Sailmakers, sign makers, scout groups and people who mend things at home close small metal eyelets in cloth, tarpaulin, card and thin leather. A hammer and loose dies need a bench and often crush the eyelet. These users need hand-held eyelet pliers. The hole is already made and the eyelet pushed through; one squeeze must roll its barrel back onto the work. The pliers then open by themselves for the next one.

The eyelet is the common 4 mm size: bore 4.1 mm, barrel 4.65 mm outside, flange 7.4 to 7.5 mm. About 0.8 mm of barrel stands beyond the work and should roll out to about 5.6 mm.

The pliers live in drawers and damp sheds and are held in sweaty hands. They must be comfortable to squeeze many times in a row.

The maker is a general hand-tool firm with turning, grinding, injection moulding, welding, press work, heat treatment, wire forming, milling, cold heading and assembly. Forges, die-casters, foundries and platers are close by.

| Target | Limit |
|---|---|
| Yearly volume | 100,000 |
| Cost ex works | €1.50 at most |
| Length, closed | 160 mm at most |
| Mass | 120 g at most |
| Force on the eyelet from a 250 N squeeze | 450 N at least |
| Hardest squeeze, even near the handle ends | 400 N, no lasting bend |
| Span over the handles at mid-hand | 110 mm at most open, 40 mm at least closed |
| Clear opening for the work | 15 mm at least |
| Eyelet centre from the edge of the work | up to 20 mm |
| Thickness of the work, squeezed | 0.3 to 1.0 mm |
| Effort to close empty, at mid-hand | 10 N at most |
| Life | 10,000 eyelets |

---

**What the squeeze has to do**

450 N from a 250 N hand needs a lever ratio of at least 1.8, and more after friction and the return spring. The strength case is 400 N with the middle of the hand far out on the handle. In a 160 mm tool that is about 90 mm from the pivot: 400 × 90 = 36,000 N·mm.

**One pivot, crossed levers**

| Layout | Result at the brief's limits |
|---|---|
| Tongs joined at the tail | The hand sits between joint and eyelet, so 250 N gives less than 250 N. Fails. |
| Parallel-action jaws | Dies stay square in any work, but need extra links and pivots. |
| Crossed levers on one pivot | Ratio above 2 with one pin; the dies meet on an arc. |

The arc decides it. With the dies 33 mm from the pivot, each millimetre of extra work tilts them by 1/33 rad, or 1.7°. I set them in line with 0.6 mm between their faces, which I estimate leaves 0.4 mm of squeezed work. At 1.0 mm they are then about 1° out. That does not justify parallel action at €1.50.

The reach follows from the 20 mm edge distance. The levers' edges cross about 11 mm ahead of the pivot, so a 33 mm reach leaves 22 mm for the work. The middle of the hand falls about 73 mm behind the pivot: 250 × 73/33 = 550 N at the dies.

Each lever swings 22.5° from the setting position. The dies then stand 22 mm apart and the handles span about 99 mm. A much wider opening would run into the 110 mm limit.

**Levers that pass through each other**

Solid bars filling the same handle outline would weigh 85 × 7.5 × 11.5 mm × 7.85 g/cm³ = 58 g each. The pair would use nearly the whole 120 g, so forgings lose. I press each lever as one channel from 1.5 mm strip. Its web is a flat seat for the die at the jaw and a rounded back at the handle. In between, the web is cut away and leaves two cheeks.

The inner lever is 11.5 mm over its cheeks. The outer lever is 14.9 mm outside and 11.9 mm inside, which leaves 0.2 mm a side for the scatter of two hardened pressings. Both jaws are 13.5 mm wide and both handles 11.5 mm, so the bare inner handle passes through the outer lever's window.

The weakest plain section is the root of the jaw, where the channel is 5.1 mm deep. The die force is 36,000/33 = 1,090 N, so the stress is 1,090 × 10.2 mm / 16.4 mm³ ≈ 680 MPa. Soft C45 would bend. Hardened to 42 HRC it yields at about 1,150 MPa. I estimate local peaks near 1,130 MPa, still to be tested. In 1.2 mm sheet the same peaks would reach about 1,400 MPa.

**Dies that find each other**

The eyelet's flange lies in a ring-shaped seat in the hollow die, 7.7 mm across and 0.5 mm deep. The post die's pilot enters the barrel, and a groove of 0.4 mm radius at its foot turns the barrel outward and back.

The levers can differ in reach by about 0.2 mm. A parallel 4.0 mm pilot would have only 0.1 mm a side in the 4.2 mm bore and would strike it. I taper the pilot 15° a side, which leaves about 0.3 mm all round on a finished eyelet. Its blunt cone gathers an eyelet that starts off-centre.

Each die's shoulder carries the force into the jaw. A tubular tail, flared from 5.2 to 6.4 mm behind the web, only keeps the die in place.

**Pivot, return and opening stop**

The rivet has a 5.9 mm shank in 6 mm holes. Its smaller tail is rolled over one outer cheek, which it grips against a shoulder. The cheeks are held without pinching the inner lever. At full squeeze the pivot carries 1,090 + 400 = 1,490 N in double shear: 745 N / 18.9 mm² = 39 MPa at the shoulder.

A leaf spring between the handles would need its own fastening and take finger room. A torsion spring hangs on the rivet instead, in the 8.5 mm between the inner cheeks. In 1.6 mm wire its torque rises from 118 N·mm open to 480 N·mm shut.

The opening stop costs no extra piece. The inner lever's edge lands flat on two ledges left at the end of the outer window, with a lever arm of about 9 mm about the pivot.

**How 100,000 a year are made**

| Piece | Material | Process | What it asks of the shape |
|---|---|---|---|
| Levers | Steel C45 | Blanked, pressed, trimmed, pierced, hardened, tumbled, nickel-chrome plated | One thickness; eased steps in width; pivot holes pierced after forming |
| Dies | Steel C10C | Cold headed, face case hardened, nickel plated | Round, no undercuts, soft tail |
| Rivet | Steel C10C | Cold headed, annealed, nickel plated | Tubular tail |
| Spring | Spring steel wire | Coiled on a wire former | Must wind tighter in use |
| Grips | Soft PVC | Moulded over the handles | 1.2 mm wall, 0.8° draft, three rest holes |

Heading wastes little metal, which the cost aim needs; turned dies would cut much of the bar to chips. Dipping the grips would need a dip line and oven, while the firm already moulds plastics. There are no catalogue parts. Strip, wire and PVC are bought, and plating goes out.

**Cross first, coat second**

1. Stake a die into each plated lever.
2. Pass the inner lever, handle first, through the outer.
3. Mould the grips, one handle a shot. A coated handle is about 14 mm wide and no longer passes the 11.9 mm gap.
4. Insert the spring, wound up on a guide pin.
5. Push the rivet through, driving the pin out, and roll its tail.
6. Oil the pivot and set a sample eyelet.

**Check against the brief**

| Target | Verdict |
|---|---|
| 100,000 a year | Not shown: the processes suit it, but press, assembly and moulding hours, with 200,000 grip shots, must be worked out |
| €1.50 | Not costed; served by pressed levers, headed dies and a stop without a part; material, machine time, plating and assembly must be priced |
| 160 mm closed | Met: about 145 mm |
| 120 g | Met: about 100 g |
| 450 N on the eyelet | Met: about 525 N after spring and friction; about 475 N with the hand at the grip's middle, 66 mm out (485 N before friction, whose coefficient would have to pass 0.5 to cause a miss) |
| 400 N, no lasting bend | To be tested; with the hand 90 mm out, the estimated peaks almost reach yield, so they must first be worked out closely and the channel deepened there if no margin is left |
| Span 110 / 40 mm | Met: about 99 mm open, 45 mm closed |
| Opening 15 mm | Met: 22 mm |
| Edge distance 20 mm | Met: about 22 mm |
| Work 0.3 to 1.0 mm | To be tested, with the roll's 5.6 mm; tilt about 1° at 1.0 mm |
| Close empty, 10 N | Met: 480/73 = 6.6 N at the end of the stroke |
| 10,000 eyelets | To be tested; the die faces are hardened for it |
| Damp and sweat | Missed by the spring: its bare wire would rust and must become zinc-coated; the other steel pieces are plated |
| Comfort, many squeezes | To be tested by users; the soft grip is about 14 mm wide |

These weak spots remain:

- The return is light near the open stop: 118/73 = 1.6 N at most, and I estimate about 1 N once the spring's legs have settled into the bottoms of the handles. More preload would overstress a spring of this size. Whether the pliers always open by themselves is unsettled: friction must be measured, and the coil enlarged to take more preload if friction comes near 70 N·mm.
- Side play lets the post die wander about 0.4 mm until its pilot enters the eyelet.
- Shut empty, the pilot has only about 0.15 mm a side in the bore, less than the levers may differ in reach. It can touch there, but its taper frees it.
- Work over about 1.6 mm sets more than 2° askew.
- The rivet's 0.10 mm play shrinks to about 0.07 mm after plating.
- The opening stop is not made for a full hand force. I estimate that pulling the handles apart with about 490 N yields the rivet.

design.py (build123d, millimetres) builds the pieces and their assembly, and ends with product, the parts list, where each made piece names the folder of its shop programs. Its other words: bodies: what moves as one, the first standing still; joins: how the copies of a body hold; joints: a tree, each at 0 in the pose drawn; flexible: thin and springy; stops: copies that meet at the end of a range; springs: their two ends; order: each copy with the way it comes from, and how far; show: about six seconds of the product at work; stands: false if it is held, hung or bolted down; set: formed after fitting; yearly: how many are made in a year; spec: the ratings, loads, sizes and flows of such a product.

FILE: design.py
"""Eyelet setting pliers: two crossed channel levers on one rivet, opened by a torsion spring."""
from functools import cache
from math import atan, cos, degrees, pi, radians, sin, sqrt, tan

from build123d import *


# Levers. Origin on the pivot, X along the rivet, Y toward the channel's mouth, Z toward the nose.
SHEET, SIDE_PLAY = 1.5, 0.2  # the play on each side takes up the scatter of two hardened and plated pressings
OPEN = 22.5  # each lever, from where the dies are in line on a finished eyelet
JAW_WIDTH, JAW_R = 13.5, 3
HANDLE_WIDTH, HANDLE_R = 11.5, 5.5
INNER_WIDTH = HANDLE_WIDTH  # over the cheeks
OUTER_WIDTH = INNER_WIDTH + 2 * (SIDE_PLAY + SHEET)
WEB, REACH = 7.3, 33  # from the pivot to the jaw's face, and to the die's axis
# Side outlines as corners (y, z) from nose to tip, and the radius at each corner
BACK = [(WEB, 45), (WEB, 21), (-10, 5.5), (-22.5, -38), (-21.5, -78), (-26.5, -112)]
BACK_RADII = [4, 15, 115, 200]
RIM = [(11.2, 45), (13.3, 6), (6, -9), (-7.5, -20), (-14.5, -48), (-14.5, -98), (-35, -109)]
RIM_RADII = [4, 15, 32, 100, 16]
MOUTH, TRIM_FULL = 40, 0.1  # the open side of a channel before it is trimmed; an edge leaves the trim die so much full
DRAW = 28  # the press stroke leans so far from Y, and the steps in the walls run with it
HANDLE_STEP = (-21.5, -12)  # along the blank; it ends clear of the grip
OUTER_STEP, INNER_STEP = (12.5, 18.5), (8.8, 16.5)  # from the cheeks to the jaw
# Windows, as outlines and their radii: the back is cut away to the cheeks' edges
CHEEK_EDGE = [(3.5, 20), (2, 12.3), (-6.5, 4.7)]
INNER_WINDOW = (CHEEK_EDGE + [(-12.7, -12.5), (-20, -15)], [12, 20, 5.5])
# Opening stop: the inner lever's rim lies flat on two ledges, the corners of the back that are left at the outer window's end,
HEEL, CROTCH = (Vector(-y, z).rotate(Axis.Z, 2 * OPEN) for y, z in RIM[1:3])  # that rim, seen from the outer lever
LEDGE = Plane(HEEL, x_dir=CROTCH - HEEL, z_dir=(0, 0, 1))
OUTER_WINDOW = (CHEEK_EDGE + [tuple(LEDGE.from_local_coords((along, -2 * TRIM_FULL)))[:2] for along in (5.2, -3)], [12, 20, 2.2])
# Round-ended notches in the back: width, and root and end along the blank
OUTER_NOTCHES, INNER_NOTCHES = [(9, 13, 17.6), (8, -10.5, -19.3)], [(8, 13.5, 17.6)]
PIVOT_HOLE, TAIL_HOLE, DIE_HOLE = 6, 5, 5.3

COAT, GRIP_DRAFT = 1.2, 0.8
DIP = 19  # the coat ends level, so far under the pivot of the open pliers
REST_D, RESTS = 4, (36, 57, 78)  # pins that carry the handle in the mould, so far under the pivot; they leave holes in the channel's floor

# Dies for a 4 mm eyelet: bore 4.1, barrel 4.65, rim 7.5, finished roll 5.6
DIE_D, DIE_HEIGHT, EDGE_R = 9.5, 7, 0.3
DIE_BORE, LIP_DEPTH = 4.2, 0.25
SEAT_D, SEAT_DEPTH, SEAT_R = 7.7, 0.5, 0.95  # the ring-shaped seat, and the radius of its section
PILOT_D, PILOT_LENGTH, PILOT_TIP_D, PILOT_HEIGHT, PILOT_R = 4, 1.5, 1, 2.3, 0.5  # a taper, then a blunt cone
PILOT_TAPER = 15  # a side: the pilot clears the other die's bore where the levers differ in reach, and never wedges in it
GROOVE_R, GROOVE_DEPTH = 0.4, 0.15  # the face stays clear of the work until the roll has seated

# Rivet, and the tubular tails of rivet and dies
PIVOT_PLAY, TAIL_PLAY = 0.1, 0.1
SHANK_D = PIVOT_HOLE - PIVOT_PLAY
HEAD_D, HEAD_HEIGHT, HEAD_RIM = 9, 1.8, 0.5
TAIL_WALL, ROLL_R, ROLL_HEIGHT = 0.5, 0.75, 1.2
SPREAD = 0.6  # a die's tail is flared so far, at 45 degrees
TAIL_FLOOR = 0.7  # from the shoulder to the floor of a blind tail

# Spring: patented wire EN 10270-1 SH; closing the handles winds it tighter
WIRE, COIL_R, PITCH, TURNS = 1.6, 6.5, 1.65, 3
LEG, LEG_SLOPE, PRELOAD = 22, 43.6, 15  # the legs bear on the inside of the handles' backs
WRAP = 360 * TURNS + 2 * LEG_SLOPE
SAG = COIL_R - WIRE / 2 - SHANK_D / 2  # the coil hangs on the rivet

SHUT = 2 * (OPEN + degrees(atan((WEB - DIE_HEIGHT) / (REACH + DIE_D / 2 - EDGE_R))))  # empty, die on die
PIVOT_HEIGHT = 87.4
THREAD = 37  # from upright: the way the inner lever passes through the outer
FULL_GRIP, SETTING_FORCE = 400, 550  # N: the hardest squeeze; at the dies, from a squeeze of 250

ACROSS = Plane.XY.rotated((-DRAW, 0, 0))  # square to the blank's length
BLANK = Plane(origin=(0, 0, 0), x_dir=(1, 0, 0), z_dir=-ACROSS.y_dir)
LEVEL = Plane.XY.rotated((OPEN, 0, 0))
PULL = Plane.XZ.rotated((OPEN, 0, 0))  # square to the way the grip's mould opens
UNDER = (Align.CENTER, Align.CENTER, Align.MAX)


def side_face(corners, radii, far, inset=0):
    """The area between a side outline and the line y = far."""
    with BuildSketch(Plane.YZ) as side:
        with BuildLine():
            FilletPolyline(corners, radius=radii)
            Polyline(corners[-1], (far, corners[-1][1]), (far, corners[0][1]), corners[0])
        make_face()
        if inset:
            offset(amount=-inset, kind=Kind.INTERSECTION)
    return side.sketch


@cache
def behind_rim(beyond=0):
    """All that lies on the lever's side of its trimmed rim."""
    with BuildPart() as block:
        extrude(side_face(RIM, RIM_RADII, -2 * MOUTH, -beyond), MOUTH, both=True)
    return block.part


@cache
def trough(width, radius, inset):
    """A round-nosed bar of one width that follows the lever's back, inset under the outer face."""
    with BuildPart() as bar:
        extrude(side_face(BACK, BACK_RADII, MOUTH, inset), width, both=True)
        with BuildSketch(Plane.XZ):
            SlotCenterPoint((0, BACK[-1][1] / 2), (0, REACH), width - 2 * inset)
        extrude(amount=2 * MOUTH, both=True, mode=Mode.INTERSECT)
        lengthwise = bar.edges().filter_by(Axis.X, reverse=True).filter_by(Axis.Y, reverse=True)
        fillet(lengthwise.filter_by_position(Axis.Y, -MOUTH, MOUTH / 2), radius - inset)
    return bar.part


def step(span, first, last, inset, count=8):
    """Sections that ease from one (width, radius) to the next."""
    sections = []
    for k in range(count + 1):
        eased = (1 - cos(pi * k / count)) / 2
        width = first[0] + (last[0] - first[0]) * eased
        radius = last[1] + (first[1] - last[1]) * (1 - eased) ** 3  # the back is flat again by the window's end
        station = ACROSS.offset(span[0] + (span[1] - span[0]) * k / count)
        sections.append(trough(width, radius, inset).intersect(station).face())
    return sections


@cache
def channel(width, jaw_step, inset):
    """Handle, cheeks and jaw as one solid: the lever's outside, or with an inset its hollow."""
    handle, cheeks, jaw = (HANDLE_WIDTH, HANDLE_R), (width, JAW_R), (JAW_WIDTH, JAW_R)
    with BuildPart() as form:
        add(trough(*cheeks, inset))
        split(bisect_by=ACROSS.offset(HANDLE_STEP[1]), keep=Keep.TOP)
        split(bisect_by=ACROSS.offset(jaw_step[0]), keep=Keep.BOTTOM)
        loft(step(HANDLE_STEP, handle, cheeks, inset))
        loft(step(jaw_step, cheeks, jaw, inset))
        add(trough(*handle, inset).split(ACROSS.offset(HANDLE_STEP[0]), Keep.BOTTOM))
        add(trough(*jaw, inset).split(ACROSS.offset(jaw_step[1]), Keep.TOP))
    return form.part


def lever(width, jaw_step, window, notches, near_hole):
    """A pressed channel, trimmed at rim and window, and pierced for rivet and die."""
    with BuildPart() as part:
        add(channel(width, jaw_step, 0))
        add(channel(width, jaw_step, SHEET), mode=Mode.SUBTRACT)
        add(behind_rim(), mode=Mode.INTERSECT)
        extrude(side_face(*window, -MOUTH), width, both=True, mode=Mode.SUBTRACT)
        with BuildSketch(BLANK):
            for across, root, end in notches:
                with Locations((0, root)):
                    SlotOverall(2 * abs(end - root), across, rotation=90)
        extrude(amount=MOUTH / 2, mode=Mode.SUBTRACT)
        for way, hole in ((-1, near_hole), (1, PIVOT_HOLE)):
            with BuildSketch(Plane.YZ):
                Circle(hole / 2)
            extrude(amount=way * width, mode=Mode.SUBTRACT)
        with Locations(Plane.XZ.offset(-WEB)), Locations((0, REACH)):
            Hole(DIE_HOLE / 2, 2 * SHEET)
    return part.part


def make_outer_lever():
    return lever(OUTER_WIDTH, OUTER_STEP, OUTER_WINDOW, OUTER_NOTCHES, TAIL_HOLE)


def make_inner_lever():
    return lever(INNER_WIDTH, INNER_STEP, INNER_WINDOW, INNER_NOTCHES, PIVOT_HOLE)


def sleeve(inset):
    """A face of the coat, inset under the handle's outside; its walls open a little toward the mouth."""
    half, depth, lean = HANDLE_WIDTH / 2 - inset, HANDLE_WIDTH + COAT, tan(radians(GRIP_DRAFT))
    crown, mouth = half - lean * (HANDLE_R - inset), half + lean * (depth - HANDLE_R)
    with BuildPart() as bar:
        with BuildLine(Plane.YZ) as back:
            FilletPolyline(BACK[2:], radius=BACK_RADII[2:])
        with BuildSketch(Plane(back.wire() @ 1, x_dir=(-1, 0, 0), z_dir=back.wire() % 1)) as face:
            Polygon((-crown, inset), (crown, inset), (mouth, depth), (-mouth, depth), align=None)
            fillet(face.vertices().group_by(Axis.Y)[0], HANDLE_R - inset)
        sweep(path=back.wire())
    return bar.part


def rest_pins():
    """Rods through the handle, along the pull of the grip's mould."""
    with BuildPart() as pins:
        with BuildSketch(PULL), Locations([(0, -under) for under in RESTS]):
            Circle(REST_D / 2)
        extrude(amount=3 * MOUTH)
    return pins.part


def make_grip():
    """Vinyl on both faces of the handle and round its rim."""
    with BuildPart() as grip:
        add(sleeve(-COAT))
        add(sleeve(SHEET + COAT), mode=Mode.SUBTRACT)
        split(bisect_by=LEVEL.offset(2 * COAT - DIP), keep=Keep.BOTTOM)
        add(behind_rim(COAT), mode=Mode.INTERSECT)
        rim = grip.edges().filter_by(lambda edge: behind_rim(COAT).shell().distance_to(edge @ 0.5) < 0.01)
        tip = rim.filter_by(Axis.X).sort_by(Axis.Z)[:2]
        fillet(rim.filter_by(Axis.X, reverse=True) + tip, COAT)
        split(bisect_by=LEVEL.offset(-DIP), keep=Keep.BOTTOM)
        chamfer(grip.faces().filter_by(LEVEL).sort_by(SortBy.AREA)[-1].edges(), COAT / 2)
        add(make_inner_lever(), mode=Mode.SUBTRACT)
        add(rest_pins() & trough(HANDLE_WIDTH, HANDLE_R, SHEET / 2), mode=Mode.SUBTRACT)
    return grip.part


def flared_tail(blind):
    """A die's tubular tail: it runs down from z = 0 through the jaw and is flared behind it."""
    outside = (DIE_HOLE - TAIL_PLAY) / 2
    bore, knee = outside - TAIL_WALL, TAIL_PLAY / 2 - SHEET
    with BuildPart() as tail:
        with BuildSketch(Plane.XZ):
            with BuildLine():
                Polyline((outside, 0), (outside, knee), (outside + SPREAD, knee - SPREAD))
                offset(amount=TAIL_WALL, side=Side.RIGHT)
            make_face()
        revolve(axis=Axis.Z)
        if blind:
            Cylinder(bore, TAIL_FLOOR, align=UNDER)
    return tail.part


def make_hollow_die():
    """Shoulder on z = 0. The eyelet's rim lies in the seat, centred by its wall and the lip; the bore clears the pilot."""
    bore, outside = DIE_BORE / 2, DIE_D / 2
    seat = SEAT_D / 2 - sqrt(SEAT_R**2 - (SEAT_R - SEAT_DEPTH) ** 2)
    with BuildPart() as die:
        with BuildSketch(Plane.XZ) as half:
            Polygon((bore, 0), (outside, 0), (outside, DIE_HEIGHT), (seat, DIE_HEIGHT), (seat, DIE_HEIGHT - LIP_DEPTH), (bore, DIE_HEIGHT - LIP_DEPTH), align=None)
            fillet(half.vertices().group_by(Axis.X)[-1], EDGE_R)
            fillet(half.vertices().sort_by_distance((bore, DIE_HEIGHT))[0], EDGE_R / 2)
            with Locations((seat, DIE_HEIGHT - SEAT_DEPTH + SEAT_R)):
                Circle(SEAT_R, mode=Mode.SUBTRACT)
        revolve(axis=Axis.Z)
        add(flared_tail(blind=False))
    return die.part


def make_post_die():
    """Shoulder on z = 0. The pilot centres the barrel and enters the other die, and the groove at its foot rolls the barrel back."""
    lean, groove = radians(PILOT_TAPER), (PILOT_D / 2 + GROOVE_R, DIE_HEIGHT - GROOVE_DEPTH + GROOVE_R)
    foot = (groove[0] - GROOVE_R * cos(lean), groove[1] - GROOVE_R * sin(lean))  # the taper runs smoothly into the groove
    shoulder = DIE_HEIGHT + PILOT_LENGTH
    pilot = [(foot[0] - (shoulder - foot[1]) * tan(lean), shoulder), (PILOT_TIP_D / 2, DIE_HEIGHT + PILOT_HEIGHT)]
    with BuildPart() as die:
        with BuildSketch(Plane.XZ) as half:
            Polygon((0, 0), (DIE_D / 2, 0), (DIE_D / 2, DIE_HEIGHT), (groove[0], DIE_HEIGHT), foot, *pilot, (0, pilot[1][1]), align=None)
            fillet(half.vertices().group_by(Axis.X)[-1], EDGE_R)
            fillet([half.vertices().sort_by_distance(corner)[0] for corner in pilot], PILOT_R)
            with Locations(groove):
                Circle(GROOVE_R, mode=Mode.SUBTRACT)
        revolve(axis=Axis.Z)
        add(flared_tail(blind=True))
    return die.part


def make_rivet():
    """Shoulder on z = 0: the rolled tail grips one outer cheek against it, and leaves the inner lever free."""
    neck = OUTER_WIDTH - SHEET
    top, brim = (0, neck + HEAD_HEIGHT), (HEAD_D / 2, neck + HEAD_RIM)
    middle, turn = (TAIL_HOLE - TAIL_PLAY - TAIL_WALL) / 2, ROLL_R - TAIL_WALL / 2
    crown = -SHEET - ROLL_HEIGHT + ROLL_R
    with BuildPart() as rivet:
        with BuildSketch(Plane.XZ) as half:
            with BuildLine():
                Polyline(top, (0, 0), (SHANK_D / 2, 0), (SHANK_D / 2, neck), (HEAD_D / 2, neck), brim)
                TangentArc(top, brim, tangent=(1, 0))
            make_face()
            fillet(half.vertices().sort_by_distance(brim)[0], EDGE_R)
        with BuildSketch(Plane.XZ):
            with BuildLine():
                Line((middle, 0), (middle, crown))
                CenterArc((middle + turn, crown), turn, 180, 180)
                Line((middle + 2 * turn, crown), (middle + 2 * turn, -SHEET))
            trace(line_width=TAIL_WALL)
        revolve(axis=Axis.Z)
        Cylinder(middle, TAIL_FLOOR, align=UNDER)
    return rivet.part


def spring_coil():
    """The centre line of the coil, about Z."""
    rise = PITCH * WRAP / 360
    return Edge.make_helix(PITCH, rise, COIL_R, center=(0, 0, -rise / 2), lefthand=True).rotate(Axis.Z, 180 + LEG_SLOPE)


def spring_legs():
    """Root and direction of each leg; they hang toward +X."""
    lean = radians(LEG_SLOPE)
    return [(spring_coil() @ end, Vector(sin(lean), side * cos(lean))) for end, side in ((0, -1), (1, 1))]


def make_spring():
    coil = spring_coil()
    with BuildPart() as spring:
        with BuildSketch(Plane(coil @ 0, z_dir=coil % 0)):
            Circle(WIRE / 2)
        sweep(path=coil, is_frenet=True)
        for root, way in spring_legs():
            extrude(spring.faces().filter_by(GeomType.PLANE).sort_by_distance(root)[0], LEG, dir=way)
    return spring.part


PIVOT = Pos(0, 0, PIVOT_HEIGHT)
OUTER = PIVOT * Rot(-OPEN, 0, 0)
INNER = Rot(0, 0, 180) * OUTER
ON_JAW = Pos(0, WEB, REACH) * Rot(90, 0, 0)
ON_RIVET = PIVOT * Pos(0, 0, -SAG) * Rot(0, 90, 0)

if __name__ == "__main__":
    grip = make_grip()
    assembly = Compound(children=[
        OUTER * make_outer_lever(),  # Outer lever-1
        INNER * make_inner_lever(),  # Inner lever-1
        OUTER * grip,  # Grip-1
        INNER * grip,  # Grip-2
        OUTER * ON_JAW * make_hollow_die(),  # Hollow die-1
        INNER * ON_JAW * make_post_die(),  # Post die-1
        PIVOT * Pos(SHEET - OUTER_WIDTH / 2, 0, 0) * Rot(0, 90, 0) * make_rivet(),  # Rivet-1
        ON_RIVET * make_spring(),  # Spring-1
    ])

leg_tips = [tuple((ON_RIVET * Pos(root + way * LEG)).position) for root, way in spring_legs()]
jaw_faces = [tuple(Plane(place * ON_JAW).z_dir) for place in (OUTER, INNER)]

product = {
    "name": "Eyelet setting pliers",
    "yearly": 100000,
    "pieces": {
        "Outer lever": {"folder": "outer_lever", "material": "steel C45", "finish": "chrome"},
        "Inner lever": {"folder": "inner_lever", "material": "steel C45", "finish": "chrome"},
        "Grip": {"folder": "grip", "material": "PVC", "finish": "#b01418 plastic"},  # soft, plasticised PVC
        "Hollow die": {"folder": "hollow_die", "material": "cold-heading steel C10C", "finish": "#dfe2e6 nickel", "set": True},
        "Post die": {"folder": "post_die", "material": "cold-heading steel C10C", "finish": "#dfe2e6 nickel", "set": True},
        "Rivet": {"folder": "rivet", "material": "cold-heading steel C10C", "finish": "#dfe2e6 nickel", "set": True},
        "Spring": {"folder": "spring", "material": "spring steel", "finish": "steel", "flexible": True},
    },
    "bodies": {
        "outer": ["Outer lever-1", "Grip-1", "Hollow die-1", "Rivet-1"],
        "inner": ["Inner lever-1", "Grip-2", "Post die-1"],
    },
    "joins": [
        ["Grip-1", "Outer lever-1", "overmould"],
        ["Grip-2", "Inner lever-1", "overmould"],
        # The tubular tails are flared or rolled over, not upset
        ["Hollow die-1", "Outer lever-1", "stake"],
        ["Post die-1", "Inner lever-1", "stake"],
        ["Rivet-1", "Outer lever-1", "stake"],
    ],
    "joints": [
        {"name": "squeeze", "type": "hinge", "on": "outer", "moves": "inner", "at": [0, 0, PIVOT_HEIGHT], "axis": [-1, 0, 0], "range": [0, SHUT]},
    ],
    "stops": [
        {"joint": "squeeze", "at": 0, "between": ["Inner lever-1", "Outer lever-1"]},
        {"joint": "squeeze", "at": SHUT, "between": ["Post die-1", "Hollow die-1"]},
    ],
    "springs": [{"copy": "Spring-1", "from": ["outer", leg_tips[0]], "to": ["inner", leg_tips[1]]}],
    "order": [
        {"put": ["Outer lever-1"]},
        {"put": ["Hollow die-1"], "from": jaw_faces[0], "travel": 15},
        {"group": "inner lever", "steps": [
            {"put": ["Inner lever-1"]},
            {"put": ["Post die-1"], "from": jaw_faces[1], "travel": 15},
        ]},
        {"put": ["@inner lever"], "from": [0, -sin(radians(THREAD)), cos(radians(THREAD))], "travel": 140},  # bare handle first, through the window
        {"put": ["Grip-1"], "from": [0, 0, -1], "travel": 80},  # both grips are formed on the crossed levers, not slid on
        {"put": ["Grip-2"], "from": [0, 0, -1], "travel": 80},
        {"put": ["Spring-1"], "from": [0, 0, -1], "travel": 100},  # held wound up on a guide pin that the rivet pushes out
        {"put": ["Rivet-1"], "from": [1, 0, 0], "travel": 25},
    ],
    "show": [
        {"move": {"squeeze": SHUT}, "seconds": 1.8},
        {"move": {"squeeze": 0}, "seconds": 1.2},
        {"move": {"squeeze": SHUT}, "seconds": 1.8},
        {"move": {"squeeze": 0}, "seconds": 1.2},
    ],
    "stands": False,
    "spec": {
        "grams": 100,
        "work": [{"drive": "squeeze", "by": "hand", "out": "squeeze", "travel": 2 * OPEN, "newtons": SETTING_FORCE * REACH}],  # N mm
        "loads": [{"joint": "squeeze", "newtons": FULL_GRIP}],
    },
}
